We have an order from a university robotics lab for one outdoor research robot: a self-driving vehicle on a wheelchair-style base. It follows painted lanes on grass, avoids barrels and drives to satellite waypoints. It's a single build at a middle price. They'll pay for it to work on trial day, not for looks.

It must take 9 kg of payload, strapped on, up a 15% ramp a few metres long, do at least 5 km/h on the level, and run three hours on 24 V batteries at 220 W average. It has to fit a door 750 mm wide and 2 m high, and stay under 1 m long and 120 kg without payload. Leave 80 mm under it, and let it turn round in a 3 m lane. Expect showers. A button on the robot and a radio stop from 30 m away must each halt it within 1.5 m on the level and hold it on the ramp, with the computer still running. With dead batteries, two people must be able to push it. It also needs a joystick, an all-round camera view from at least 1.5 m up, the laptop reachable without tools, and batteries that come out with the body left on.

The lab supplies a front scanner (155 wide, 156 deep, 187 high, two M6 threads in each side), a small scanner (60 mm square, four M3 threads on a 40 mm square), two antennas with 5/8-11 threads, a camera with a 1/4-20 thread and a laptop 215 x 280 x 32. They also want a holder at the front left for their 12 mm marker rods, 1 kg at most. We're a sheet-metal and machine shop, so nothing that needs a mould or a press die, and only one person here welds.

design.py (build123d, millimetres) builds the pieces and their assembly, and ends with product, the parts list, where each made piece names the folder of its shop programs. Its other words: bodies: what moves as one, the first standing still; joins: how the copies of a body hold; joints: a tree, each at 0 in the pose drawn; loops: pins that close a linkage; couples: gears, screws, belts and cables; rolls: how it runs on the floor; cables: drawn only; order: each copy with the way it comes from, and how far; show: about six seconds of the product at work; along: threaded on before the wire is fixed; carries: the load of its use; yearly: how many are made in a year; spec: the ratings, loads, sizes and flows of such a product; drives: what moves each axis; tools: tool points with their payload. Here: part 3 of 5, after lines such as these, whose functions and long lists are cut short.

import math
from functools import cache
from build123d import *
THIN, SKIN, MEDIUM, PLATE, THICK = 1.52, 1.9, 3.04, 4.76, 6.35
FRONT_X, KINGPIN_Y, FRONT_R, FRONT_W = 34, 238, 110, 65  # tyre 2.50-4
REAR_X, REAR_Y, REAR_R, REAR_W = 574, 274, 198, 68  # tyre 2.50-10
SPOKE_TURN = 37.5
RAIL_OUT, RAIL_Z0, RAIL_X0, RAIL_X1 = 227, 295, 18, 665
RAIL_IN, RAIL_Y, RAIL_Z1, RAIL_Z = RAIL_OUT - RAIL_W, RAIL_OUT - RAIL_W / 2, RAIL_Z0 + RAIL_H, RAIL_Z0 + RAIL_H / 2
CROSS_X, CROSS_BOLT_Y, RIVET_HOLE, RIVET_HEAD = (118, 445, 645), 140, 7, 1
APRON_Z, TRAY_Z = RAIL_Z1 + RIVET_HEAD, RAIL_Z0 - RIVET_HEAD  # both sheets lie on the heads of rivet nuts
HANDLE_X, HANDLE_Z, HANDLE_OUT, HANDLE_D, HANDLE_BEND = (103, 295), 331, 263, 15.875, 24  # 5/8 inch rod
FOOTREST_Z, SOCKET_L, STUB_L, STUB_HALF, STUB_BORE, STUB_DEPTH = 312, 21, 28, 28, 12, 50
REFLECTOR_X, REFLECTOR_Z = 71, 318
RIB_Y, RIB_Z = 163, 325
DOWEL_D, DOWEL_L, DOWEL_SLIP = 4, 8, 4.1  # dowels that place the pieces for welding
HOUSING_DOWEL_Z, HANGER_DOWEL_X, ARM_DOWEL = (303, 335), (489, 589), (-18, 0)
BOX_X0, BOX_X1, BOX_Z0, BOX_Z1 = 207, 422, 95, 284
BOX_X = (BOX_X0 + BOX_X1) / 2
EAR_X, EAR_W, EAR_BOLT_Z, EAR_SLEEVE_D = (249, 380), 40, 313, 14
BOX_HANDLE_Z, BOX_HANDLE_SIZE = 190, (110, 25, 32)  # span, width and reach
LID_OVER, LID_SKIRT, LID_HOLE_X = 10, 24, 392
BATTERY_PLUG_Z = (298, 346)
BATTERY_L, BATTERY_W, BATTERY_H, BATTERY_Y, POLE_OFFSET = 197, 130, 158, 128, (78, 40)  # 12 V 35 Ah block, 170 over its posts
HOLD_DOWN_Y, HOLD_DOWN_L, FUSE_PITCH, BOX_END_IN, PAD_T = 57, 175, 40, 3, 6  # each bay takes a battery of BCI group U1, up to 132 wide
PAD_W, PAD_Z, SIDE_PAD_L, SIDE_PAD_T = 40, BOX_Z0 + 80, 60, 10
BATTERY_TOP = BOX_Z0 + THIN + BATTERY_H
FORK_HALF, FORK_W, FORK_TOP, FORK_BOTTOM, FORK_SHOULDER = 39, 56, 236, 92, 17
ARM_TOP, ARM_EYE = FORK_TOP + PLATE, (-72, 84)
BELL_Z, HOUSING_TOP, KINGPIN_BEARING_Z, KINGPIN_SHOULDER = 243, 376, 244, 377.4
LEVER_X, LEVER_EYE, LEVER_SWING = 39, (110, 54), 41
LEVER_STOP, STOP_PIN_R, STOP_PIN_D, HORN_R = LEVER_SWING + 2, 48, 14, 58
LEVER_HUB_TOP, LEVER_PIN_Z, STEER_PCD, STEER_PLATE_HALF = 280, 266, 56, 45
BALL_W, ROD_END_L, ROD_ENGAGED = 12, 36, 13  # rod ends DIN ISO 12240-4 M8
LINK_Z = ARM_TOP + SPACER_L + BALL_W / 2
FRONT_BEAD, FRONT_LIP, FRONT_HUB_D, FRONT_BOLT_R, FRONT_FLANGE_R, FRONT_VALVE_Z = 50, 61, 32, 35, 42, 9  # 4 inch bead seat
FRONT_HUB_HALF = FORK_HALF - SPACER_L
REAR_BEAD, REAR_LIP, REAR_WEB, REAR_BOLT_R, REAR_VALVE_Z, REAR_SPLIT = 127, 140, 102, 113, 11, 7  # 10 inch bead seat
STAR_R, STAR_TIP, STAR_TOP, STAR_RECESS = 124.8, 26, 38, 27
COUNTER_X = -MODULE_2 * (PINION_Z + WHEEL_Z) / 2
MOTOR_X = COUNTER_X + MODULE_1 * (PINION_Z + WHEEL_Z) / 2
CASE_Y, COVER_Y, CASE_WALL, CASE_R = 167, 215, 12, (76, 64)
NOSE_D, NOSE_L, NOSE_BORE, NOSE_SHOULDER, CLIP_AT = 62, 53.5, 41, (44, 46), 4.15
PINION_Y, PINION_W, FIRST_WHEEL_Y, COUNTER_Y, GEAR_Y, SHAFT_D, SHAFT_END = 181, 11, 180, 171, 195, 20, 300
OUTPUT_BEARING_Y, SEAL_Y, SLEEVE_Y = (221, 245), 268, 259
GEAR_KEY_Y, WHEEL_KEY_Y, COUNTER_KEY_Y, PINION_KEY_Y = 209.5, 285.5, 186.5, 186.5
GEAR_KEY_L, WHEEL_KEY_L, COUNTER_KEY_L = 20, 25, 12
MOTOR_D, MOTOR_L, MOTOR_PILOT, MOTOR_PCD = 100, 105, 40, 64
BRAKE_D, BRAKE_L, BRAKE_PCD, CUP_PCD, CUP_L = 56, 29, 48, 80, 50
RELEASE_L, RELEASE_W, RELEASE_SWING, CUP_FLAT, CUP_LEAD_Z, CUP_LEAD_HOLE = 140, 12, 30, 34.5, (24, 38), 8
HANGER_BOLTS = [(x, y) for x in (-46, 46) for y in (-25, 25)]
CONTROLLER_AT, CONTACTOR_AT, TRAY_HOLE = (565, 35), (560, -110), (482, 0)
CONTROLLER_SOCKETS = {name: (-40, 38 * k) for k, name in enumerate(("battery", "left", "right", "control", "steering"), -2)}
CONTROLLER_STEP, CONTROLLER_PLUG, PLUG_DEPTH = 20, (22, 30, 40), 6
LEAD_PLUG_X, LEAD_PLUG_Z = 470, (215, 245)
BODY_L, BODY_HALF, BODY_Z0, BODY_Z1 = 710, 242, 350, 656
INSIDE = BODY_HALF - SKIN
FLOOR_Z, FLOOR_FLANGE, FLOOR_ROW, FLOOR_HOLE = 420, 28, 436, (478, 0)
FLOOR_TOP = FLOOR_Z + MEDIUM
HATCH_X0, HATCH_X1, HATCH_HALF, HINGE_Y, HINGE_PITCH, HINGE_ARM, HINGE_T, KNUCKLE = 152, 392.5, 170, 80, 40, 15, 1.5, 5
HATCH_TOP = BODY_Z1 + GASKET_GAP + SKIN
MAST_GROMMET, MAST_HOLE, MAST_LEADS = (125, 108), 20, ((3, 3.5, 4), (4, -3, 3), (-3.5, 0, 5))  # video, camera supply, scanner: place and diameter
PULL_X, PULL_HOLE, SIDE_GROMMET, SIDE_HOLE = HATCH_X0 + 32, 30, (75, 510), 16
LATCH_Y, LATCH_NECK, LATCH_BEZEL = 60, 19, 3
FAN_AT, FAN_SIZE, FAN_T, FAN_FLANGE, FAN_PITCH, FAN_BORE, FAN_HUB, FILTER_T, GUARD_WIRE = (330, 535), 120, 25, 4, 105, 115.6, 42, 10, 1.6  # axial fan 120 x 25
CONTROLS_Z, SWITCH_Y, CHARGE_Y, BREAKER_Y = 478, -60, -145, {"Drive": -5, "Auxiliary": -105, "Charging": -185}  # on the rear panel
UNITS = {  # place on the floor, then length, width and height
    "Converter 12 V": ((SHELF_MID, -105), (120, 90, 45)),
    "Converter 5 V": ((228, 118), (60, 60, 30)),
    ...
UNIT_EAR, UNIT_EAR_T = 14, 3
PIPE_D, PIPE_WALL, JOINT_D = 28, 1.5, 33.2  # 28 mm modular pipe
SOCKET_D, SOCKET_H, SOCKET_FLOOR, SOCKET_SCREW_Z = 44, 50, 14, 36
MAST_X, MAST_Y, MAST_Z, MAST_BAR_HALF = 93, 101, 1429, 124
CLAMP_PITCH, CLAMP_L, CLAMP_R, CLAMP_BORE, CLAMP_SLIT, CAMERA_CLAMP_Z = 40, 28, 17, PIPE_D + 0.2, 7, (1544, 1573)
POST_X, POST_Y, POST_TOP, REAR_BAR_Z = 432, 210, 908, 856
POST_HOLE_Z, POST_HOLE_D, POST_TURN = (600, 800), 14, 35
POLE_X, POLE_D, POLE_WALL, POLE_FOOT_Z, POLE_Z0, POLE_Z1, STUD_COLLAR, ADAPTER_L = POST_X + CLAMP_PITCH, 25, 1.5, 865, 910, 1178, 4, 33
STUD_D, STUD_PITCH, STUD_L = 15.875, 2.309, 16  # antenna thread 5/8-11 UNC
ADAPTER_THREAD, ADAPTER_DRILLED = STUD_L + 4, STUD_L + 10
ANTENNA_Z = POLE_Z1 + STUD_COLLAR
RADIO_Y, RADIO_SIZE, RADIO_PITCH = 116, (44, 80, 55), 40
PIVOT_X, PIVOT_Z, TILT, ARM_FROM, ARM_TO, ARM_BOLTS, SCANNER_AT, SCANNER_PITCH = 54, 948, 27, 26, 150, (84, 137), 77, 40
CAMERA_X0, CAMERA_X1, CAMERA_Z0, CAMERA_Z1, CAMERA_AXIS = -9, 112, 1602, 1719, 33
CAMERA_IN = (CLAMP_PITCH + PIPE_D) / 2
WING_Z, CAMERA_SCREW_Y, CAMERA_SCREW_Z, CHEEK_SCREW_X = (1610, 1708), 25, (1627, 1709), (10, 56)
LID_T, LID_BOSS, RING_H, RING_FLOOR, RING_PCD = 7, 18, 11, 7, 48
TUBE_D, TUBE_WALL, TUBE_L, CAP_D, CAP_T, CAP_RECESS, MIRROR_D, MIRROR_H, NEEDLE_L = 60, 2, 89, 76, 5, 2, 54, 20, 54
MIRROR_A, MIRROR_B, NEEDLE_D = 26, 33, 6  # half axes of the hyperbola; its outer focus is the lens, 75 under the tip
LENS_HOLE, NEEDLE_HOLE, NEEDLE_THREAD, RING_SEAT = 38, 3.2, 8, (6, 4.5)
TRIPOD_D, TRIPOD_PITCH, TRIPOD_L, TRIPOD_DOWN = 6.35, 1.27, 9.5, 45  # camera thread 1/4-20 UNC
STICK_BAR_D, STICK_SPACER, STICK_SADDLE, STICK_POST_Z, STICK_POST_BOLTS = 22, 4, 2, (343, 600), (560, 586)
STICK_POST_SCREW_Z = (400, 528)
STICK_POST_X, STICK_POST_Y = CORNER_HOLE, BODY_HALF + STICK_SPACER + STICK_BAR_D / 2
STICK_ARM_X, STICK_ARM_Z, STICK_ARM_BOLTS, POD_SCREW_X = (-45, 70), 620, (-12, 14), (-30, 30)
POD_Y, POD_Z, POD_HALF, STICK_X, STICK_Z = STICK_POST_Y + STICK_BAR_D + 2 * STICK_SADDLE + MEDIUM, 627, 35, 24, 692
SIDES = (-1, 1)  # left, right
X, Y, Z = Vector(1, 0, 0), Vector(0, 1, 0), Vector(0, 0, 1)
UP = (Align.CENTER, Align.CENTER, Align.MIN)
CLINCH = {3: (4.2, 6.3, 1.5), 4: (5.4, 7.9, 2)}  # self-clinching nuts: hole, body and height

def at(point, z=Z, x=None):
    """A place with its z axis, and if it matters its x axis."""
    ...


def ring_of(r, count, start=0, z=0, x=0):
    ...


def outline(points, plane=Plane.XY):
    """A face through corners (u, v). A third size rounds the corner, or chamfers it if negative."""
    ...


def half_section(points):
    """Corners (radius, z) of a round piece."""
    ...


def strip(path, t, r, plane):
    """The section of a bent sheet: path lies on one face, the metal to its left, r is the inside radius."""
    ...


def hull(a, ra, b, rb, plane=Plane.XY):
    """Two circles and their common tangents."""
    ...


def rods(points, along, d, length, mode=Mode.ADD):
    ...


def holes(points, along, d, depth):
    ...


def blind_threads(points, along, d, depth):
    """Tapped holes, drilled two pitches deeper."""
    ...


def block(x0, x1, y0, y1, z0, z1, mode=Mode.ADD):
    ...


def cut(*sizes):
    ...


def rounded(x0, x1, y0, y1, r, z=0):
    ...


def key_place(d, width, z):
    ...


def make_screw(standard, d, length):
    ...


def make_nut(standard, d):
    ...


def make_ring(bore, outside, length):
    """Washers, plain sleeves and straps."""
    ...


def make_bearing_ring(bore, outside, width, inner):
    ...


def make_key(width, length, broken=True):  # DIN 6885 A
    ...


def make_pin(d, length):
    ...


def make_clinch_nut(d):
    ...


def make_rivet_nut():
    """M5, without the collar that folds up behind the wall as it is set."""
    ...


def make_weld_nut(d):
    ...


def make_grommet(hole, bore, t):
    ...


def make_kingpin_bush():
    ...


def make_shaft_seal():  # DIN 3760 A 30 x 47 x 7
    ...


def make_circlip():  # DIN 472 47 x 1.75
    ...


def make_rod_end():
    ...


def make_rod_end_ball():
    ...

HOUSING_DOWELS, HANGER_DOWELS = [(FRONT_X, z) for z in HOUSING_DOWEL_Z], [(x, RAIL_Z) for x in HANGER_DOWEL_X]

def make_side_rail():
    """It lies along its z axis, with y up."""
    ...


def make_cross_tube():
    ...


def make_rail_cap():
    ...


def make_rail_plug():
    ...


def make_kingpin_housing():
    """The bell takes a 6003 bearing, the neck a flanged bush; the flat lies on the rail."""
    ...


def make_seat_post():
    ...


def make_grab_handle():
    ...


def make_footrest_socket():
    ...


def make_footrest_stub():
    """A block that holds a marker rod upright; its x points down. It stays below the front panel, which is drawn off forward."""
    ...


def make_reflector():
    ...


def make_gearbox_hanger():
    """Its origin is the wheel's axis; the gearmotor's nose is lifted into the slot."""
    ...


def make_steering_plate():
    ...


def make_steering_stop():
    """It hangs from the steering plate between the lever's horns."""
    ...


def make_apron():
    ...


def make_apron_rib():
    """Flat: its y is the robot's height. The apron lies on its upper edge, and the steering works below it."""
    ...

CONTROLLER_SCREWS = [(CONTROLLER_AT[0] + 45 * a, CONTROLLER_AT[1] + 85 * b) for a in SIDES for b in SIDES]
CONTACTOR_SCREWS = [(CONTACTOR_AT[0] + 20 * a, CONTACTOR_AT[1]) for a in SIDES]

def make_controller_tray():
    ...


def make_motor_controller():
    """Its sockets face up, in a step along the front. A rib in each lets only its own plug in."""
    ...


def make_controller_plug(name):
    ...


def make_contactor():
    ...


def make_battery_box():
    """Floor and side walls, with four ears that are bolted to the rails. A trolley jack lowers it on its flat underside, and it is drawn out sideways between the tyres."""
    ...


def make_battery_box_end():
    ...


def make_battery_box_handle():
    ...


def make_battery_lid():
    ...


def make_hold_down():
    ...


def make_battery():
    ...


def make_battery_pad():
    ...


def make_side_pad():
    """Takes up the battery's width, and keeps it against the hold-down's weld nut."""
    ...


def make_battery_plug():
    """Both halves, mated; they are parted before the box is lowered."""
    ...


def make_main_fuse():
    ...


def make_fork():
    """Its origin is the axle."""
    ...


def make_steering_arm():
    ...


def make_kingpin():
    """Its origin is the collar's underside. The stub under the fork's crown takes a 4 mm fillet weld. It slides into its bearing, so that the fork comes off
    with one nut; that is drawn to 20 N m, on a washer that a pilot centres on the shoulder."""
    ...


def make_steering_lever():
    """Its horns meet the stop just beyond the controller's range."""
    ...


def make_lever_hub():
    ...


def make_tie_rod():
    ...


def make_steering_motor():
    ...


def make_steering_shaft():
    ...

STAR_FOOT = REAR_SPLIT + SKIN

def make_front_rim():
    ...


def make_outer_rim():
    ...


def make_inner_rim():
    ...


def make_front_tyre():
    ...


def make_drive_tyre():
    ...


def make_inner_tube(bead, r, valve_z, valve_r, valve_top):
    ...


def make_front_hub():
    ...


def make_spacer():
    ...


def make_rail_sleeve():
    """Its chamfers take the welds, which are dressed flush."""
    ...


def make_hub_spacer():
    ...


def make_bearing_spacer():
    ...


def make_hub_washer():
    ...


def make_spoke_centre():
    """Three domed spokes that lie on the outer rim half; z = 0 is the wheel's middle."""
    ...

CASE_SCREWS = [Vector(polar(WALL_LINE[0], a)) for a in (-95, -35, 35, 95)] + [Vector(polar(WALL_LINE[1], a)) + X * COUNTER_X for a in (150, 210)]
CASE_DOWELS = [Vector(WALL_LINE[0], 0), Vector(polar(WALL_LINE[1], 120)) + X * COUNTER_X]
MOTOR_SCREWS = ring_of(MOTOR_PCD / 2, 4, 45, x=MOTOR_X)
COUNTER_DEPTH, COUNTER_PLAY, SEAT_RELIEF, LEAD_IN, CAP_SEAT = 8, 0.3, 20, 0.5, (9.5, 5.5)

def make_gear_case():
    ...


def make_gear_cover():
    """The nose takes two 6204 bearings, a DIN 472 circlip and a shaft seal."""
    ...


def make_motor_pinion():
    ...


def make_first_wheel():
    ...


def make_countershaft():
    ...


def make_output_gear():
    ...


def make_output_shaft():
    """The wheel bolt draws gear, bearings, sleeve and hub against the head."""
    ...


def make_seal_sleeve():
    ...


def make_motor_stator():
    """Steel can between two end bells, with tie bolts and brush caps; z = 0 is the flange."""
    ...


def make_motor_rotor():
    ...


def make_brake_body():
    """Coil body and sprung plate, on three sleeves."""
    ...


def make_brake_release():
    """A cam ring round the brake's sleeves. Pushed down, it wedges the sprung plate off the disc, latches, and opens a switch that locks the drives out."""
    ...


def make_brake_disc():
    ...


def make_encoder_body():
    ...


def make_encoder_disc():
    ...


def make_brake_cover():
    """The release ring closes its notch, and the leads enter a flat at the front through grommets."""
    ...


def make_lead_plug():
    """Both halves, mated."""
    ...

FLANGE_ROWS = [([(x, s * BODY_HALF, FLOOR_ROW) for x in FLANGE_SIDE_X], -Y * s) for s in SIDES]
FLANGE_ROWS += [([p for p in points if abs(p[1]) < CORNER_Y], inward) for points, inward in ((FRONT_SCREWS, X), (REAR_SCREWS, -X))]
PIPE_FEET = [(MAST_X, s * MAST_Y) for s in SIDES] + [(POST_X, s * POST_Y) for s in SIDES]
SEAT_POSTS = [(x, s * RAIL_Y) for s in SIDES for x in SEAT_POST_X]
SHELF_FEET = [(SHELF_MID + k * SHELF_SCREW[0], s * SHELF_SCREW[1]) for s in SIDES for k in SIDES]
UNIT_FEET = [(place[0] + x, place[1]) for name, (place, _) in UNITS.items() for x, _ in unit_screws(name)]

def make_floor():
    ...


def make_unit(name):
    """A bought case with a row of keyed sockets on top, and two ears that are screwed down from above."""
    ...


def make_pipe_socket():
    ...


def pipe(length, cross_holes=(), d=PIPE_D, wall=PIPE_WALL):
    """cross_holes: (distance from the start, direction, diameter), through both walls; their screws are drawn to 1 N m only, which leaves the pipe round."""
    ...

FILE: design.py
@cache
def make_swivel_clamp():
    """A slit collar on the upright; one bolt draws it shut and locks the sleeve's tongue."""
    reach = MAST_X - PIVOT_X
    with BuildPart() as clamp:
        Cylinder(JOINT_D / 2, 34)
        extrude(outline([(0, -15), (0, 15), (-reach - 13, 13, 12), (-reach - 13, -13, 12)], Plane.XZ), 5.5, both=True)
        Cylinder(PIPE_D / 2, 34, mode=Mode.SUBTRACT)
        cut(-reach - 14, 0, -2.5, 2.5, -17, 17)
        holes([(-reach, -6, 0)], Y, 6.6, 12)
    return clamp.part


@cache
def make_swivel_sleeve():
    with BuildPart() as sleeve:
        revolve(half_section([(0, 17), (11, 17), (JOINT_D / 2, 25, 4), (JOINT_D / 2, 58, -0.5), (PIPE_D / 2 + 0.1, 58), (PIPE_D / 2 + 0.1, ARM_FROM), (0, ARM_FROM)]), Axis.Z)
        extrude(outline([(-10.5, 18), (-10.5, -11, 10), (10.5, -11, 10), (10.5, 18)], Plane.XZ), 2.5, both=True)
        holes([(0, -3, 0)], Y, 6.6, 6)
    return sleeve.part


@cache
def make_flat_plug(d, wall):
    """Its two thin ribs are larger than the tube's bore, and bend as it is pushed in."""
    core, rib = d / 2 - wall - 1, d / 2 - wall + 0.25
    ribs = [corner for z in (-2, -4.5) for corner in ((core, z), (rib, z), (rib, z - 0.3), (core, z - 1))]
    with BuildPart() as plug:
        revolve(half_section([(0, 1), (d / 2, 1, 0.6), (d / 2, 0), (core, 0), *ribs, (core, -6), (core - 1, -6), (core - 1, 0), (0, 0)]), Axis.Z)
    return plug.part


@cache
def make_pipe_cap():
    r = PIPE_D / 2
    with BuildPart() as cap:
        revolve(half_section([(0, r), (r, r, r - 0.5), (r, 0), (r - PIPE_WALL - 0.05, 0), (r - PIPE_WALL - 0.05, -8, -0.5), (r - 3, -8), (r - 3, r - 3, 10), (0, r - 3)]), Axis.Z)
    return cap.part


@cache
def make_parallel_clamp():
    """One screw across the slit draws it shut on two pipes side by side."""
    with BuildPart() as clamp:
        with BuildSketch():
            SlotCenterToCenter(CLAMP_PITCH, 2 * CLAMP_R)
            with Locations((-CLAMP_PITCH / 2, 0), (CLAMP_PITCH / 2, 0)):
                Circle(CLAMP_BORE / 2, mode=Mode.SUBTRACT)
            Rectangle(CLAMP_PITCH, CLAMP_SLIT, mode=Mode.SUBTRACT)
        extrude(amount=CLAMP_L)
        holes([(0, -CLAMP_R, CLAMP_L / 2)], Y, 6.6, 2 * CLAMP_R)
    return clamp.part


@cache
def make_cable_band():
    lead = Vector(MAST_GROMMET) - Vector(MAST_X, MAST_Y)
    with BuildPart() as band:
        extrude(hull((0, 0), PIPE_D / 2 + 2.5, lead, 14), 38, dir=Z)
        extrude(hull((0, 0), PIPE_D / 2, lead, 11.5), 38, dir=Z, mode=Mode.SUBTRACT)
    return band.part


@cache
def make_scanner_plate():
    """x = 0 is the pivot of the arms."""
    half = MAST_Y + 12
    with BuildPart() as plate:
        extrude(outline([(-160, -half, 3), (-62, -half, 3), (-62, -70, 3), (-44, -50, 3), (-44, 50, 3), (-62, 70, 3), (-62, half, 3), (-160, half, 3)]), SKIN)
        holes([(-x, s * MAST_Y) for x in ARM_BOLTS for s in SIDES], Z, 6, SKIN)
        holes(ring_of(SCANNER_PITCH / math.sqrt(2), 4, 45, x=-SCANNER_AT), Z, 3.4, SKIN)
    return plate.part


@cache
def make_small_scanner():
    with BuildPart() as base:
        extrude(rounded(-30, 30, -30, 30, 5), 42)
        chamfer(base.faces().sort_by(Axis.Z)[-1].edges(), 2.5)
        block(25.5, 29, -17, 17, 30, 71)  # the blind rear sector
        holes([(0, 0, 42)], -Z, 8.1, 14)
        holes(ring_of(SCANNER_PITCH / math.sqrt(2), 4, 45), Z, 3, 6)
    return base.part


@cache
def make_small_scanner_window():
    with BuildPart() as window:
        revolve(half_section([(20.5, 42), (22.5, 42), (25.3, 71), (23.3, 71)]), Axis.Z)
    return window.part


@cache
def make_small_scanner_cap():
    with BuildPart() as cap:
        extrude(outline([(-30, -30, 20), (30, -30, 6), (30, 30, 6), (-30, 30, 20)], Plane.XY.offset(71)), 10)
        chamfer(cap.faces().sort_by(Axis.Z)[0].edges(), 1)
    return cap.part


@cache
def make_small_scanner_lid():
    with BuildPart() as lid:
        extrude(outline([(-30, -30, 20), (30, -30, 6), (30, 30, 6), (-30, 30, 20)], Plane.XY.offset(81)), 6)
        fillet(lid.faces().sort_by(Axis.Z)[-1].edges(), 3)
    return lid.part


# ---------------------------------------------------------------- antennas and stop circuit

POLE_SPIGOT = POLE_D / 2 - POLE_WALL - 0.12


def antenna_thread(z):
    """A 5/8-11 stud on a shoulder at z, with its relief."""
    return [(6.3, z), (6.3, z + 4), (STUD_D / 2, z + 4), (STUD_D / 2, z + STUD_L, -1.5), (0, z + STUD_L)]


@cache
def make_pole():
    return pipe(POLE_Z1 - POLE_Z0, d=POLE_D, wall=POLE_WALL)


@cache
def make_pole_foot():
    h = POLE_Z0 - POLE_FOOT_Z
    with BuildPart() as foot:
        revolve(half_section([(5, 0), (PIPE_D / 2, 0, -1), (PIPE_D / 2, h, -0.5), (POLE_SPIGOT, h), (POLE_SPIGOT, h + 25, -0.8), (5, h + 25)]), Axis.Z)
    return foot.part


@cache
def make_antenna_stud():
    with BuildPart() as stud:
        revolve(half_section([(0, -20), (POLE_SPIGOT, -20, -0.8), (POLE_SPIGOT, 0), (POLE_D / 2, 0), (POLE_D / 2, STUD_COLLAR, -0.4), *antenna_thread(STUD_COLLAR)]), Axis.Z)
    return stud.part


@cache
def make_antenna_adapter():
    with BuildPart() as adapter:
        revolve(half_section([(0, 0), (14, 0, -0.8), (14, ADAPTER_L, -0.8), *antenna_thread(ADAPTER_L)]), Axis.Z)
        holes([(0, 0)], Z, STUD_D, ADAPTER_THREAD)
        holes([(0, 0)], Z, 13.5, ADAPTER_DRILLED)
    return adapter.part


@cache
def make_round_antenna():
    with BuildPart() as dish:
        revolve(half_section([(0, STUD_L + 2), (STUD_D / 2, STUD_L + 2), (STUD_D / 2, 0), (38, 0, 4), (78, 35), (83, 37, 1.5), (83, 52, 7), (40, 61, 150), (0, 61)]), Axis.Z)
        extrude(outline([(15, -1), (15, 15, 4), (90, 19), (90, -1)], Plane.XZ), 90, both=True, mode=Mode.SUBTRACT)  # step for the sockets
        rods([(15, 0, 7)], X, 10, 8)
    return dish.part


@cache
def make_dust_cap():
    with BuildPart() as cap:
        revolve(half_section([(0, 0), (8, 0, 2), (8, 11), (6, 11), (6, 3), (0, 3)]), Axis.Z)
        block(-1.5, 1.5, 7, 11, 4, 7)
    return cap.part


@cache
def make_square_antenna():
    with BuildPart() as base:
        loft([rounded(-h, h, -h, h, r, z) for h, r, z in ((24, 16, 20), (57, 24, 43), (61, 26, 50), (61, 26, 58))], ruled=True)
        revolve(half_section([(0, 0), (13.5, 0), (13.5, 16, 5), (22, 21), (0, 21)]), Axis.Z)
        rods([(38, 0, 32)], -Z, 12, 14)  # socket
        holes([(0, 0)], Z, STUD_D, STUD_L + 2)
    return base.part


@cache
def make_antenna_gasket():
    with BuildPart() as gasket:
        extrude(rounded(-61.5, 61.5, -61.5, 61.5, 26, 58), 3)
    return gasket.part


@cache
def make_radome():
    with BuildPart() as dome:
        loft([rounded(-h, h, -h, h, r, z) for h, r, z in ((61, 26, 61), (59.5, 26, 69), (55, 25, 75), (42, 22, 80))], ruled=True)
    return dome.part


@cache
def make_button_seat():
    """Bonded into the right post, tapped M16 x 1 for the stop button."""
    r = PIPE_D / 2 - PIPE_WALL - 0.12
    with BuildPart() as seat:
        revolve(half_section([(8, -10), (r, -10, -0.5), (r, 0), (PIPE_D / 2, 0), (PIPE_D / 2, 1.5), (8, 1.5)]), Axis.Z)
    return seat.part


@cache
def make_stop_button():
    with BuildPart() as body:
        revolve(half_section([(0, -30), (7, -30), (7, -10), (8, -10), (8, 0), (12, 0), (12, 2.5), (6.1, 2.5), (6.1, -4), (0, -4)]), Axis.Z)
    return body.part


@cache
def make_stop_head():
    with BuildPart() as head:
        revolve(half_section([(0, -1), (6, -1), (6, 5.5), (15, 5.5, 1), (15, 15, 7), (0, 16)]), Axis.Z)
    return head.part


@cache
def make_radio_receiver():
    w, length, h = RADIO_SIZE
    with BuildPart() as case:
        block(-w / 2, w / 2, -length / 2, length / 2, 0, h)
        fillet(case.edges(), 2)
        holes([(0, s * RADIO_PITCH / 2) for s in SIDES], Z, 5, 10)
    return case.part


@cache
def make_radio_cover():
    w, length, h = RADIO_SIZE
    with BuildPart() as cover:
        block(-w / 2 + 3, w / 2 - 14, -length / 2 - 1.5, -length / 2, 2, h - 2)
    return cover.part


# ---------------------------------------------------------------- camera head; z = 0 is the box's lower edge

CAMERA_H, CAMERA_OUT = CAMERA_Z1 - CAMERA_Z0, CAMERA_IN + SKIN


@cache
def make_camera_cover():
    with BuildPart() as cover:
        extrude(strip([(CAMERA_X0, CAMERA_OUT), (CAMERA_X0, -CAMERA_OUT), (CAMERA_X1, -CAMERA_OUT)], SKIN, 2, Plane.XY), CAMERA_H)
        holes([(MAST_X, -CAMERA_OUT, z - CAMERA_Z0) for z in WING_Z] + [(MAST_X + 6, -CAMERA_OUT, CAMERA_H / 2)], Y, 4.5, SKIN)
        holes([(CAMERA_X0, CAMERA_SCREW_Y, z - CAMERA_Z0) for z in CAMERA_SCREW_Z] + [(CAMERA_X0, y, 38) for y in (-2, -16)], X, 3.4, SKIN)
    return cover.part

@cache
def make_camera_cheek():
    with BuildPart() as cheek:
        extrude(strip([(CAMERA_X1, CAMERA_OUT), (CAMERA_X0 + SKIN, CAMERA_OUT), (CAMERA_X0 + SKIN, 16)], SKIN, 2, Plane.XY), CAMERA_H)
        cut(CAMERA_X0, CAMERA_X0 + 7.5, 0, CAMERA_OUT, CAMERA_H - LID_BOSS - 1, CAMERA_H)
        holes([(MAST_X, CAMERA_OUT, z - CAMERA_Z0) for z in WING_Z], -Y, 4.5, SKIN)
        holes([(x, CAMERA_OUT, CAMERA_SCREW_Z[1] - CAMERA_Z0) for x in CHEEK_SCREW_X], -Y, 3.4, SKIN)
        holes([(CAMERA_X0, CAMERA_SCREW_Y, CAMERA_SCREW_Z[0] - CAMERA_Z0)], X, CLINCH[3][0], 2 * SKIN)
        holes([(CAMERA_AXIS, CAMERA_OUT, CAMERA_H - LID_BOSS - TRIPOD_DOWN)], -Y, 7.5, SKIN)
    return cheek.part


LID_FRONT = CAMERA_X0 + SKIN - CAMERA_AXIS


def camera_lid_outline():
    return rounded(CAMERA_X0 - CAMERA_AXIS, 90 - CAMERA_AXIS, -CAMERA_OUT, CAMERA_OUT, 4)


def camera_boss_outline():
    return rounded(LID_FRONT, -LID_FRONT, -CAMERA_IN, CAMERA_IN, 4)


@cache
def make_camera_lid():
    """Its origin is the optical axis, on top of the box's walls."""
    row = CAMERA_SCREW_Z[1] - CAMERA_Z1
    with BuildPart() as lid:
        extrude(camera_lid_outline(), LID_T)
        extrude(camera_boss_outline(), -LID_BOSS)
        holes([(0, 0, LID_T)], -Z, LENS_HOLE, LID_T + LID_BOSS)
        holes(ring_of(RING_PCD / 2, 3, 0, LID_T), -Z, 3.4, LID_T + LID_BOSS)
        holes(ring_of(RING_PCD / 2, 3, 0, -LID_BOSS), Z, *RING_SEAT)
        blind_threads([(LID_FRONT, CAMERA_SCREW_Y, row)], X, 3, 6)
        blind_threads([(x - CAMERA_AXIS, CAMERA_IN, row) for x in CHEEK_SCREW_X], -Y, 3, 5.5)
    return lid.part


CAMERA_BODY_H = 95


@cache
def make_camera():
    """It looks up, and drops out of the box when its one screw is out; z = 0 is its top face."""
    with BuildPart() as camera:
        extrude(rounded(-30, 30, -30, 30, 4), -CAMERA_BODY_H)
        revolve(half_section([(0, 0), (16, 0), (16, 27, -1), (12, 27), (12, 25), (0, 26)]), Axis.Z)
        rods([(-20, 4, -CAMERA_BODY_H)], -Z, 18, 4)
        block(-15, 15, 0, CAMERA_IN, -TRIPOD_DOWN - 20, -TRIPOD_DOWN + 20)
        holes([(0, CAMERA_IN, -TRIPOD_DOWN)], -Y, TRIPOD_D, TRIPOD_L)
    return camera.part


@cache
def make_plug(d, length):
    with BuildPart() as plug:
        revolve(half_section([(0, 0), (d / 2, 0), (d / 2, 0.6 * length), (0.27 * d, length), (0, length)]), Axis.Z)
    return plug.part


@cache
def make_base_ring():
    with BuildPart() as ring:
        revolve(half_section([(LENS_HOLE / 2, 0), (34, 0, -0.5), (34, RING_H, -1), (TUBE_D / 2 + 0.15, RING_H), (TUBE_D / 2 + 0.15, RING_FLOOR), (LENS_HOLE / 2, RING_FLOOR)]), Axis.Z)
        holes(ring_of(RING_PCD / 2, 3), Z, 3, RING_FLOOR)
    return ring.part


@cache
def make_clear_tube():
    return pipe(TUBE_L, d=TUBE_D, wall=TUBE_WALL)


@cache
def make_mirror_cap():
    """z = 0 lies on the tube."""
    r, top = TUBE_D / 2 + 0.15, CAP_T - CAP_RECESS
    with BuildPart() as cap:
        revolve(half_section([(NEEDLE_HOLE / 2, 0), (r, 0), (r, -CAP_RECESS), (CAP_D / 2, -CAP_RECESS, -0.5), (CAP_D / 2, top, -1), (NEEDLE_HOLE / 2, top)]), Axis.Z)
    return cap.part


@cache
def make_mirror():
    """A hyperboloid in arcs 2 mm wide. From its inner focus the camera sees all round, from 12 degrees above the horizon downward."""
    def point(r):
        return r, MIRROR_B * (math.hypot(1, r / MIRROR_A) - math.hypot(1, NEEDLE_D / 2 / MIRROR_A)) - MIRROR_H

    with BuildPart() as convex:
        with BuildSketch(Plane.XZ):
            with BuildLine():
                Polyline(point(MIRROR_D / 2), (MIRROR_D / 2, 0), (NEEDLE_HOLE / 2, 0), (NEEDLE_HOLE / 2, -MIRROR_H), point(NEEDLE_D / 2))
                for r in range(NEEDLE_D // 2, MIRROR_D // 2, 2):
                    ThreePointArc(point(r), point(r + 1), point(r + 2))
            make_face()
        revolve(axis=Axis.Z)
    return convex.part


@cache
def make_needle():
    """It blocks reflections from the tube's wall; z = 0 lies on the mirror's tip."""
    with BuildPart() as needle:
        revolve(half_section([(0, -NEEDLE_L), (0.9, -NEEDLE_L), (NEEDLE_D / 2, -NEEDLE_THREAD), (NEEDLE_D / 2, 0), (0, 0)]), Axis.Z)
        blind_threads([(0, 0, 0)], -Z, 3, NEEDLE_THREAD)
    return needle.part


# ---------------------------------------------------------------- joystick


def joystick_bar(span, cross_holes):
    """Solid, so that its screws can be drawn tight"""
    with BuildPart() as bar:
        Cylinder(STICK_BAR_D / 2, span[1] - span[0], align=UP)
        for places, way, size in cross_holes:
            holes([Z * (p - span[0]) - way * STICK_BAR_D / 2 for p in places], way, size, STICK_BAR_D)
    return bar.part


@cache
def make_joystick_post():
    return joystick_bar(STICK_POST_Z, [(STICK_POST_SCREW_Z, Y, 6), (STICK_POST_BOLTS, Y, 5.5)])


@cache
def make_post_cap():
    r = STICK_BAR_D / 2
    with BuildPart() as cap:
        revolve(half_section([(0, -2), (r + 2, -2, 3), (r + 2, 40), (r - 0.2, 40), (r - 0.2, 0), (0, 0)]), Axis.Z)
    return cap.part


@cache
def make_joystick_arm():
    return joystick_bar(STICK_ARM_X, [(STICK_ARM_BOLTS, Y, 5.5), (POD_SCREW_X, X, 5.5)])


STICK_PLATE_BOLTS = [(STICK_POST_X, z) for z in STICK_POST_BOLTS] + [(x, STICK_ARM_Z) for x in STICK_ARM_BOLTS]


@cache
def make_joystick_plate():
    with BuildPart() as plate:
        extrude(rounded(-44, 24, 550, POD_Z - 0.5, 3), MEDIUM)
        extrude(rounded(-24, 0, 594, 606, 3), MEDIUM, mode=Mode.SUBTRACT)
        holes(STICK_PLATE_BOLTS, Z, 5.8, MEDIUM)
    return plate.part


@cache
def make_joystick_pod():
    pivot = STICK_Z - POD_Z
    with BuildPart() as pod:
        extrude(outline([(-111, 0, 16), (40, 0, 30), (80, 22, 12), (76, 62, 8), (-24, 63, 60), (-72, 78, 60), (-104, 77, 7)], Plane.XZ), POD_HALF, both=True)
        fillet(pod.faces().sort_by(Axis.Y)[0].edges() + pod.faces().sort_by(Axis.Y)[-1].edges(), 5)
        with Locations((STICK_X, 0, 0)):
            add(revolve(half_section([(0, 60), (23, 60), (23, 66, 4), (12, 76), (0, 76)]), Axis.Z, mode=Mode.PRIVATE))  # boot
        with Locations((STICK_X, 0, pivot)):
            Sphere(9.1, mode=Mode.SUBTRACT)
            Cone(4.9, 9.7, 13, align=UP, mode=Mode.SUBTRACT)
        rods([(-74, 0, 1)], -Z, 10, 36)  # cable sleeve
        rods([(74, -24, 40)], X.rotate(Axis.Y, -18), 5, 28)  # toggle: by hand or automatic
        holes([(STICK_ARM_X[0] - 3, 0, STICK_ARM_Z - POD_Z)], X, STICK_BAR_D, 130)  # saddle
        holes([(x, 0) for x in POD_SCREW_X], Z, 5, 15)
    return pod.part


@cache
def make_joystick_lever():
    with BuildPart() as lever:
        Sphere(9)
        revolve(half_section([(0, 0), (4.4, 0), (4.4, 32), (11, 32, 2), (10, 92, 7), (0, 92)]), Axis.Z)
    return lever.part


# ---------------------------------------------------------------- places; in every list the left side comes first

FLIP = Rot(180, 0, 0)
KINGPINS = [Pos(FRONT_X, s * KINGPIN_Y) for s in SIDES]
FRONT_AXLES = [at((FRONT_X, s * KINGPIN_Y, FRONT_R), Y * s, X) for s in SIDES]
FRONT_WHEELS = [axle * Rot(0, 0, -35) for axle in FRONT_AXLES]
DRIVES = [at((REAR_X, 0, REAR_R), Y * s, X) for s in SIDES]
OUTPUTS = [drive * Rot(0, 0, SPOKE_TURN) for drive in DRIVES]
WHEELS = [output * Pos(0, 0, REAR_Y) for output in OUTPUTS]
COUNTERS = [drive * Pos(COUNTER_X, 0) * Rot(0, 0, 180) for drive in DRIVES]
MOTORS = [drive * Pos(MOTOR_X, 0) for drive in DRIVES]
TAILS = [motor * Pos(0, 0, CASE_Y - MOTOR_L) * FLIP for motor in MOTORS]
FOOTRESTS = [at((RAIL_X0 - MEDIUM, s * RAIL_Y, FOOTREST_Z), -X, -Z) for s in SIDES]
ARM_EYES = [Vector(FRONT_X + ARM_EYE[0], s * (KINGPIN_Y - ARM_EYE[1]), LINK_Z) for s in SIDES]
LEVER_EYES = [Vector(LEVER_X + LEVER_EYE[0], s * LEVER_EYE[1], LINK_Z) for s in SIDES]
ROD_ENDS = [at(a, Z, b - a) for pair in zip(ARM_EYES, LEVER_EYES) for a, b in (pair, pair[::-1])]
HATCH_AXIS = Vector(HATCH_X1, 0, HATCH_TOP + KNUCKLE / 2 + 0.1)
LATCHES = [Pos(PULL_X, s * LATCH_Y, HATCH_TOP) for s in SIDES]
FAN, FAN_FILTER = at((FAN_AT[0], INSIDE, FAN_AT[1]), -Y, X), at((FAN_AT[0], BODY_HALF, FAN_AT[1]), Y, -X)
TEES = ([at((MAST_X, s * MAST_Y, MAST_Z), Z, Y) for s in SIDES] + [at((MAST_X, s * CLAMP_PITCH / 2, MAST_Z), -Z, -Y) for s in SIDES]
        + [at((POST_X, s * POST_Y, REAR_BAR_Z), Y * s, -Z * s) for s in SIDES])
CLAMPS = [at((MAST_X, 0, z), Z, Y) for z in CAMERA_CLAMP_Z] + [at((POST_X + CLAMP_PITCH / 2, s * POST_Y, POST_TOP - CLAMP_L), Z, X * s) for s in SIDES]
ARM_WAY, ARM_UP = Vector(0, 0, 1).rotate(Axis.Y, -90 - TILT), Z.rotate(Axis.Y, -TILT)
ARMS = [at((PIVOT_X, s * MAST_Y, PIVOT_Z), ARM_WAY, ARM_UP) for s in SIDES]
SCANNER_PLATE = at(Vector(PIVOT_X, 0, PIVOT_Z) + ARM_UP * PIPE_D / 2, ARM_UP, -ARM_WAY)
SMALL_SCANNER = SCANNER_PLATE * Pos(-SCANNER_AT, 0, SKIN)
OPTICS = Pos(CAMERA_AXIS, 0, CAMERA_Z1)
VIDEO_PLUG, POWER_PLUG = [Vector(CAMERA_AXIS + x, y, CAMERA_Z1 - LID_BOSS - CAMERA_BODY_H) for x, y in ((10, -2), (6, 12))]
POD = Pos(0, POD_Y, POD_Z)
CROSS_HOLES = [at((x, s * CROSS_BOLT_Y, z), way) for x, z, way in zip(CROSS_X, (RAIL_Z1, RAIL_Z0, RAIL_Z0), (Z, -Z, -Z)) for s in SIDES]
REAR_POSTS = [Pos(POST_X, s * POST_Y) * Rot(0, 0, POST_TURN) for s in SIDES]
MAIN_SWITCH, CHARGE_PORT, *BREAKERS = [at((BODY_L - SKIN, y, CONTROLS_Z), X, Y) for y in (SWITCH_Y, CHARGE_Y, *BREAKER_Y.values())]
ANTENNA_PLUG = Vector(POLE_X + 38, POST_Y, ANTENNA_Z + ADAPTER_L + 18)
STICK_PLATE_Y = (STICK_POST_Y + STICK_BAR_D / 2 + STICK_SADDLE, POD_Y - STICK_BAR_D / 2 - STICK_SADDLE)
PLUG_Z = TRAY_Z + CONTROLLER_STEP - PLUG_DEPTH
PLUGS = {name: Pos(*CONTROLLER_AT, PLUG_Z) * Pos(p) for name, p in CONTROLLER_SOCKETS.items()}
LEAD_Y = [CASE_Y - MOTOR_L - z for z in CUP_LEAD_Z]  # brake, encoder
DUST_CAP = Vector(POLE_X - 33, 28 - POST_Y, 1156)


def grid(frames, points, z=0, turn=Location()):
    """The same pattern of places in each frame."""
    return [frame * Pos(Vector(p) + Z * z) * turn for frame in frames for p in points]


def along(frames, *zs, turn=Location()):
    return [frame * Pos(0, 0, z) * turn for frame in frames for z in zs]


def facing(points, way, z=0):
    return [at(Vector(p) + Z * z, way) for p in points]


def wall_screws(s, points):
    return [at((x, s * BODY_HALF, z), Y * s) for x, z in points]


if __name__ == "__main__":
    m3, m4, m5, m6 = [lambda length, d=d: make_screw("ISO7380", d, length) for d in (3, 4, 5, 6)]
    cap_screw, bolt, lock_nut = lambda d, length: make_screw("ISO4762", d, length), lambda d, length: make_screw("ISO4017", d, length), lambda d: make_nut("ISO10511", d)
    assembly = Compound(children=[
        *[at((RAIL_X0, s * RAIL_Y, RAIL_Z), X, Y) * make_side_rail() for s in SIDES],  # Side rail
        *[at((x, -RAIL_IN, RAIL_Z), Y, X * s) * make_cross_tube() for x, s in zip(CROSS_X, (-1, 1, 1))],  # Cross tube
        *[at((RAIL_X0 - MEDIUM, s * RAIL_Y, RAIL_Z), X, Y) * make_rail_cap() for s in SIDES],  # Rail cap
        *[at((x, s * RAIL_IN, EAR_BOLT_Z), Y * s) * make_rail_sleeve() for s in SIDES for x in EAR_X],  # Rail sleeve
        *[at((x, s * (RAIL_OUT + proud), z), -Y * s) * make_pin(DOWEL_D, DOWEL_L) for s in SIDES for points, proud in ((HOUSING_DOWELS, 1.8), (HANGER_DOWELS, 5)) for x, z in points],  # Chassis dowel
        *[at((FRONT_X, s * KINGPIN_Y, BELL_Z), Z, -X * s) * make_kingpin_housing() for s in SIDES],  # Kingpin housing
        *[p * make_seat_post() for p in facing(SEAT_POSTS, Z, RAIL_Z1)],  # Seat post
        *[at((sum(HANDLE_X) / 2, s * RAIL_IN, HANDLE_Z), Z, X * s) * make_grab_handle() for s in SIDES],  # Grab handle
        *[p * make_footrest_socket() for p in FOOTRESTS],  # Footrest socket
        *[at((REAR_X, y, REAR_R), -Y, X) * make_gearbox_hanger() for y in (-RAIL_OUT, RAIL_OUT + THICK)],  # Gearbox hanger
        Pos(LEVER_X, 0, RAIL_Z0 - PLATE) * make_steering_plate(),  # Steering plate-1
        at((LEVER_X - STOP_PIN_R, 0, RAIL_Z0), -Z) * make_steering_stop(),  # Steering stop-1
        *[at((0, y, 0), -Y, X) * make_apron_rib() for y in (-RIB_Y, RIB_Y + PLATE)],  # Apron rib
        *[p * make_rivet_nut() for p in CROSS_HOLES],  # Rivet nut
        FOOTRESTS[0] * Pos(0, 0, SOCKET_L) * make_footrest_stub(),  # Footrest stub-1
        FOOTRESTS[0] * Pos(0, 0, SOCKET_L + STUB_L) * bolt(8, 16),  # Footrest bolt-1
        *[at((RAIL_X1, s * RAIL_Y, RAIL_Z), X, Y) * make_rail_plug() for s in SIDES],  # Rail plug
        *[at((REFLECTOR_X, s * RAIL_OUT, REFLECTOR_Z), Y * s, -X * s) * make_reflector() for s in SIDES],  # Reflector
        Pos(0, 0, 0) * make_apron(),  # Apron-1
        *[p * m5(16) for p in along(CROSS_HOLES[:2], RIVET_HEAD + THIN)],  # Apron screw
        *[p * m5(16) for p in along(CROSS_HOLES[2:], RIVET_HEAD + SKIN)],  # Tray hanger screw
        Pos(0, 0, TRAY_Z - SKIN) * make_controller_tray(),  # Controller tray-1
        Pos(*CONTROLLER_AT, TRAY_Z) * make_motor_controller(),  # Motor controller-1
        PLUGS["battery"] * make_controller_plug("battery"),  # Controller plug-1
        PLUGS["left"] * make_controller_plug("left"),  # Left drive plug-1
        PLUGS["right"] * make_controller_plug("right"),  # Right drive plug-1
        PLUGS["control"] * make_controller_plug("control"),  # Command plug-1
        PLUGS["steering"] * make_controller_plug("steering"),  # Steering plug-1
        Pos(*CONTACTOR_AT, TRAY_Z) * make_contactor(),  # Stop contactor-1
        *[p * m4(8) for p in facing(CONTROLLER_SCREWS + CONTACTOR_SCREWS, -Z, TRAY_Z - SKIN)],  # Tray screw
        *[Pos(p) * make_grommet(40, 32, SKIN) for p in ((*TRAY_HOLE, TRAY_Z), (LID_HOLE_X, 0, BOX_Z1 + (THIN + SKIN) / 2))],  # Power grommet

        Pos(BOX_X, 0, BOX_Z0) * make_battery_box(),  # Battery box-1
        *[at((x, 0, BOX_Z0 + THIN), X, Y) * make_battery_box_end() for x in (BOX_X0 + BOX_END_IN, BOX_X1 - BOX_END_IN - THIN)],  # Battery box end
        at((BOX_X, RAIL_IN, BOX_HANDLE_Z), Y, X) * make_battery_box_handle(),  # Battery box handle-1
        *[at((x + s * (BOX_END_IN + THIN), 0, PAD_Z), X * s, Y) * make_battery_pad() for x, s in ((BOX_X0, 1), (BOX_X1, -1))],  # Battery pad
        *[at((BOX_X, s * (RAIL_IN - THIN), PAD_Z), -Y * s, X) * make_side_pad() for s in SIDES],  # Battery side pad
        *[at((BOX_X, s * BATTERY_Y, BOX_Z0 + THIN), Z, -X * s) * make_battery() for s in SIDES],  # Battery
        Pos(BOX_X, 0, BATTERY_TOP) * make_hold_down(),  # Hold-down bar-1
        *[Pos(BOX_X, s * HOLD_DOWN_Y, BOX_Z0 + HOLD_DOWN_L) * make_screw("ROD", 6, HOLD_DOWN_L) for s in SIDES],  # Hold-down rod
        *[Pos(BOX_X, s * HOLD_DOWN_Y, BOX_Z0 + THIN) * make_weld_nut(6) for s in SIDES],  # Hold-down weld nut
        *[Pos(BOX_X, s * HOLD_DOWN_Y, BATTERY_TOP + MEDIUM) * lock_nut(6) for s in SIDES],  # Hold-down nut
        Pos(BOX_X, 0, BATTERY_TOP + MEDIUM) * make_main_fuse(),  # Main fuse-1
        *[Pos(BOX_X, s * FUSE_PITCH / 2, BATTERY_TOP) * FLIP * m4(10) for s in SIDES],  # Fuse screw
        Pos(BOX_X, 0, BOX_Z1) * make_battery_lid(),  # Battery lid-1
        Pos(LID_HOLE_X, 0, BATTERY_PLUG_Z[0]) * make_battery_plug(),  # Battery plug-1
        *[at((x, s * RAIL_OUT, EAR_BOLT_Z), Y * s) * bolt(8, 35) for s in SIDES for x in EAR_X],  # Box bolt
        *[at((x, s * (RAIL_IN - THIN), EAR_BOLT_Z), -Y * s, X) * make_weld_nut(8) for s in SIDES for x in EAR_X],  # Box nut

        *[p * make_fork() for p in along(KINGPINS, FRONT_R)],  # Fork
        *[p * turn * make_steering_arm() for p, turn in zip(KINGPINS, (Pos(0, 0, FORK_TOP), Pos(0, 0, ARM_TOP) * FLIP))],  # Steering arm
        *[p * make_pin(DOWEL_D, DOWEL_L) for p in grid(KINGPINS, [ARM_DOWEL], ARM_TOP - DOWEL_L)],  # Arm dowel
        *[p * make_kingpin() for p in along(KINGPINS, ARM_TOP)],  # Kingpin
        *[p * make_bearing_ring(17, 35, 10, True) for p in along(KINGPINS, KINGPIN_BEARING_Z)],  # Kingpin bearing inner
        *[p * make_bearing_ring(17, 35, 10, False) for p in along(KINGPINS, KINGPIN_BEARING_Z)],  # Kingpin bearing outer
        *[p * make_kingpin_bush() for p in along(KINGPINS, HOUSING_TOP)],  # Kingpin bush
        *[p * make_ring(10.5, 20, 2) for p in along(KINGPINS, KINGPIN_SHOULDER)],  # Kingpin washer
        *[p * lock_nut(10) for p in along(KINGPINS, KINGPIN_SHOULDER + 2)],  # Kingpin nut
        Pos(LEVER_X, 0, RAIL_Z0) * make_steering_motor(),  # Steering motor-1
        Pos(LEVER_X, 0, RAIL_Z0) * make_steering_shaft(),  # Steering motor shaft-1
        *[p * cap_screw(6, 16) for p in facing(ring_of(STEER_PCD / 2, 3, 60, x=LEVER_X), -Z, RAIL_Z0 - PLATE)],  # Steering motor screw
        Pos(LEVER_X, 0, FORK_TOP) * make_steering_lever(),  # Steering lever-1
        Pos(LEVER_X, 0, ARM_TOP) * make_lever_hub(),  # Lever hub-1
        at((LEVER_X, -12, LEVER_PIN_Z), Y) * make_pin(5, 24),  # Lever pin-1
        *[p * at((ROD_END_L - ROD_ENGAGED, 0, 0), X) * make_tie_rod() for p in ROD_ENDS[::2]],  # Tie rod
        *[p * make_rod_end() for p in ROD_ENDS],  # Rod end
        *[p * make_rod_end_ball() for p in ROD_ENDS],  # Rod end ball
        *[p * at((ROD_END_L, 0, 0), X) * make_nut("ISO4035", 8) for p in ROD_ENDS],  # Jam nut
        *[p * make_spacer() for p in along(ROD_ENDS, ARM_TOP - LINK_Z)],  # Link spacer
        *[p * bolt(8, 40) for p in along(ROD_ENDS, BALL_W / 2)],  # Link bolt
        *[p * lock_nut(8) for p in along(ROD_ENDS, FORK_TOP - LINK_Z, turn=FLIP)],  # Link nut

        *[p * make_front_hub() for p in FRONT_WHEELS],  # Front hub
        *[p * turn * make_front_rim() for p in FRONT_WHEELS for turn in (Location(), FLIP)],  # Front rim half
        *[p * make_front_tyre() for p in FRONT_WHEELS],  # Front tyre
        *[p * FLIP * make_inner_tube(FRONT_BEAD, FRONT_R, FRONT_VALVE_Z, FRONT_BEAD - 10, 27) for p in FRONT_WHEELS],  # Front inner tube
        *[p * m6(16) for p in grid(FRONT_WHEELS, ring_of(FRONT_BOLT_R, 4, 45), SKIN + 4)],  # Front rim screw
        *[p * lock_nut(6) for p in grid(FRONT_WHEELS, ring_of(FRONT_BOLT_R, 4, 45), -SKIN, FLIP)],  # Front rim nut
        *[p * make_bearing_ring(8, 22, 7, True) for p in along(FRONT_AXLES, -FRONT_HUB_HALF, FRONT_HUB_HALF - 7)],  # Front bearing inner
        *[p * make_bearing_ring(8, 22, 7, False) for p in along(FRONT_AXLES, -FRONT_HUB_HALF, FRONT_HUB_HALF - 7)],  # Front bearing outer
        *[p * make_hub_spacer() for p in along(FRONT_AXLES, 7 - FRONT_HUB_HALF)],  # Hub spacer
        *[p * make_spacer() for p in along(FRONT_AXLES, -FORK_HALF, FRONT_HUB_HALF)],  # Axle spacer
        *[p * bolt(8, 100) for p in along(FRONT_AXLES, -FORK_HALF - PLATE, turn=FLIP)],  # Front axle
        *[p * make_ring(8.4, 16, 1.6) for p in along(FRONT_AXLES, FORK_HALF + PLATE)],  # Axle washer
        *[p * lock_nut(8) for p in along(FRONT_AXLES, FORK_HALF + PLATE + 1.6)],  # Axle nut

        *[p * make_gear_case() for p in along(DRIVES, CASE_Y)],  # Gear case
        *[p * make_gear_cover() for p in along(DRIVES, COVER_Y)],  # Gear cover
        *[p * make_pin(4, 16) for p in grid(DRIVES, CASE_DOWELS, COVER_Y - 8)],  # Case dowel
        *[p * cap_screw(5, 16) for p in grid(DRIVES, CASE_SCREWS, RAIL_OUT - CAP_SEAT[1])],  # Case screw
        *[p * bolt(8, 16) for p in grid(DRIVES, HANGER_BOLTS, RAIL_OUT + THICK)],  # Hanger bolt
        *[p * make_motor_stator() for p in along(MOTORS, CASE_Y)],  # Motor stator
        *[p * make_motor_rotor() for p in along(MOTORS, CASE_Y)],  # Motor rotor
        *[p * cap_screw(5, 16) for p in grid(DRIVES, MOTOR_SCREWS, CASE_Y + CASE_WALL - CAP_SEAT[1])],  # Motor screw
        *[p * make_motor_pinion() for p in along(MOTORS, PINION_Y)],  # Motor pinion
        *[p * key_place(8, 2, PINION_KEY_Y) * make_key(2, 10) for p in MOTORS],  # Pinion key
        *[p * key_place(8, 2, 5) * make_key(2, 8) for p in TAILS],  # Brake key
        *[p * make_brake_body() for p in TAILS],  # Brake body
        *[p * make_brake_disc() for p in TAILS],  # Brake disc
        *[p * Rot(0, 0, s * RELEASE_SWING / 2) * make_brake_release() for p, s in zip(TAILS, SIDES)],  # Brake release lever
        *[p * make_encoder_body() for p in along(TAILS, BRAKE_L)],  # Encoder body
        *[p * make_encoder_disc() for p in along(TAILS, BRAKE_L)],  # Encoder disc
        *[p * cap_screw(3, 40) for p in grid(TAILS, ring_of(BRAKE_PCD / 2, 3), BRAKE_L + 3)],  # Brake screw
        *[p * make_brake_cover() for p in TAILS],  # Brake cover
        *[p * m4(12) for p in grid(TAILS, ring_of(CUP_PCD / 2, 2, 90), 5)],  # Brake cover screw
        *[p * at((-CUP_FLAT, 0, 0), -X) * make_grommet(CUP_LEAD_HOLE, 4, 2) for p in along(TAILS, *CUP_LEAD_Z)],  # Brake cover grommet
        *[Pos(LEAD_PLUG_X, s * LEAD_Y[0], LEAD_PLUG_Z[0]) * make_lead_plug() for s in SIDES],  # Lead plug
        *[Pos(LEAD_PLUG_X, s * LEAD_Y[1], LEAD_PLUG_Z[0]) * make_lead_plug() for s in SIDES],  # Signal plug
        *[p * make_countershaft() for p in along(COUNTERS, COUNTER_Y)],  # Countershaft
        *[p * make_first_wheel() for p in along(COUNTERS, FIRST_WHEEL_Y)],  # First gear
        *[p * key_place(14, 5, COUNTER_KEY_Y) * make_key(5, COUNTER_KEY_L) for p in COUNTERS],  # Countershaft key
        *[p * make_bearing_ring(10, 26, 8, True) for p in along(COUNTERS, COUNTER_Y, COVER_Y)],  # Countershaft bearing inner
        *[p * make_bearing_ring(10, 26, 8, False) for p in along(COUNTERS, COUNTER_Y, COVER_Y)],  # Countershaft bearing outer
        *[p * make_output_shaft() for p in along(OUTPUTS, GEAR_Y)],  # Output shaft
        *[p * make_output_gear() for p in along(OUTPUTS, GEAR_Y)],  # Output gear
        *[p * key_place(SHAFT_D, 6, GEAR_KEY_Y) * make_key(6, GEAR_KEY_L) for p in OUTPUTS],  # Gear key
        *[p * key_place(SHAFT_D, 6, WHEEL_KEY_Y) * make_key(6, WHEEL_KEY_L) for p in OUTPUTS],  # Wheel key
        *[p * make_bearing_ring(20, 47, 14, True) for p in along(DRIVES, *OUTPUT_BEARING_Y)],  # Output bearing inner
        *[p * make_bearing_ring(20, 47, 14, False) for p in along(DRIVES, *OUTPUT_BEARING_Y)],  # Output bearing outer
        *[p * make_bearing_spacer() for p in along(DRIVES, OUTPUT_BEARING_Y[0] + 14)],  # Bearing spacer

        *[p * make_circlip() for p in along(DRIVES, COVER_Y + CLIP_AT)],  # Circlip
        *[p * make_shaft_seal() for p in along(DRIVES, SEAL_Y, turn=FLIP)],  # Shaft seal
        *[p * make_seal_sleeve() for p in along(DRIVES, SLEEVE_Y)],  # Seal sleeve

        *[p * make_spoke_centre() for p in WHEELS],  # Spoke centre
        *[p * make_outer_rim() for p in along(WHEELS, REAR_SPLIT)],  # Outer rim
        *[p * make_inner_rim() for p in along(WHEELS, REAR_SPLIT, turn=FLIP)],  # Inner rim
        *[p * make_drive_tyre() for p in WHEELS],  # Drive tyre
        *[p * Rot(0, 0, 60) * make_inner_tube(REAR_BEAD, REAR_R, -REAR_VALVE_Z, REAR_WEB - 5, 25) for p in WHEELS],  # Drive inner tube
        *[p * bolt(6, 10) for p in grid(WHEELS, ring_of(REAR_BOLT_R, 6, 30), REAR_SPLIT - SKIN, FLIP)],  # Rim bolt
        *[p * make_nut("DIN1587", 6) for p in grid(WHEELS, ring_of(REAR_BOLT_R, 6, 30), STAR_FOOT)],  # Rim nut
        *[p * cap_screw(8, 16) for p in grid(WHEELS, ring_of(REAR_BOLT_R, 3), REAR_SPLIT - SKIN, FLIP)],  # Spoke screw
        *[p * make_hub_washer() for p in along(WHEELS, STAR_RECESS)],  # Hub washer
        *[p * bolt(8, 25) for p in along(WHEELS, STAR_RECESS + 4)],  # Wheel bolt

        Pos(0, 0, 0) * make_floor(),  # Body floor-1
        *[at(Vector(p) + inward * (SKIN + MEDIUM), inward) * make_clinch_nut(4) for points, inward in FLANGE_ROWS for p in points],  # Flange nut
        *[p * make_clinch_nut(4) for p in facing(SHELF_FEET, -Z, FLOOR_Z)],  # Shelf nut
        *[p * make_clinch_nut(4) for p in facing(UNIT_FEET, -Z, FLOOR_Z)],  # Unit nut
        *[p * bolt(8, 20) for p in facing(SEAT_POSTS, Z, FLOOR_TOP)],  # Seat bolt
        Pos(*FLOOR_HOLE, FLOOR_TOP) * make_grommet(50, 42, MEDIUM),  # Floor grommet-1
        *[at((x, y, FLOOR_TOP), Z, math.copysign(1, x - BODY_L / 2) * X) * make_pipe_socket() for x, y in PIPE_FEET],  # Pipe socket
        *[p * bolt(8, 16) for p in facing(PIPE_FEET, -Z, FLOOR_Z)],  # Socket bolt
        *[at((x + s * (PIPE_D / 2 + 8), y, FLOOR_TOP + SOCKET_SCREW_Z), X * s) * make_screw("ISO4026", 6, 8) for (x, y), s in zip(PIPE_FEET, (-1, -1, 1, 1))],  # Socket set screw
        Pos(*UNITS["Converter 12 V"][0], FLOOR_TOP) * make_unit("Converter 12 V"),  # Converter 12 V-1
        Pos(*UNITS["Converter 5 V"][0], FLOOR_TOP) * make_unit("Converter 5 V"),  # Converter 5 V-1
        Pos(*UNITS["Converter 24 V"][0], FLOOR_TOP) * make_unit("Converter 24 V"),  # Converter 24 V-1
        Pos(*UNITS["Fuse block"][0], FLOOR_TOP) * make_unit("Fuse block"),  # Fuse block-1
        Pos(*UNITS["Fuse block 12 V"][0], FLOOR_TOP) * make_unit("Fuse block 12 V"),  # Fuse block 12 V-1
        Pos(*UNITS["Video capture"][0], FLOOR_TOP) * make_unit("Video capture"),  # Video capture-1
        Pos(*UNITS["USB hub"][0], FLOOR_TOP) * make_unit("USB hub"),  # USB hub-1
        Pos(*UNITS["Satellite receiver"][0], FLOOR_TOP) * make_unit("Satellite receiver"),  # Satellite receiver-1
        Pos(*UNITS["Gyro"][0], FLOOR_TOP) * make_unit("Gyro"),  # Gyro-1
        *[p * m4(10) for p in facing(UNIT_FEET, Z, FLOOR_TOP + UNIT_EAR_T)],  # Unit screw
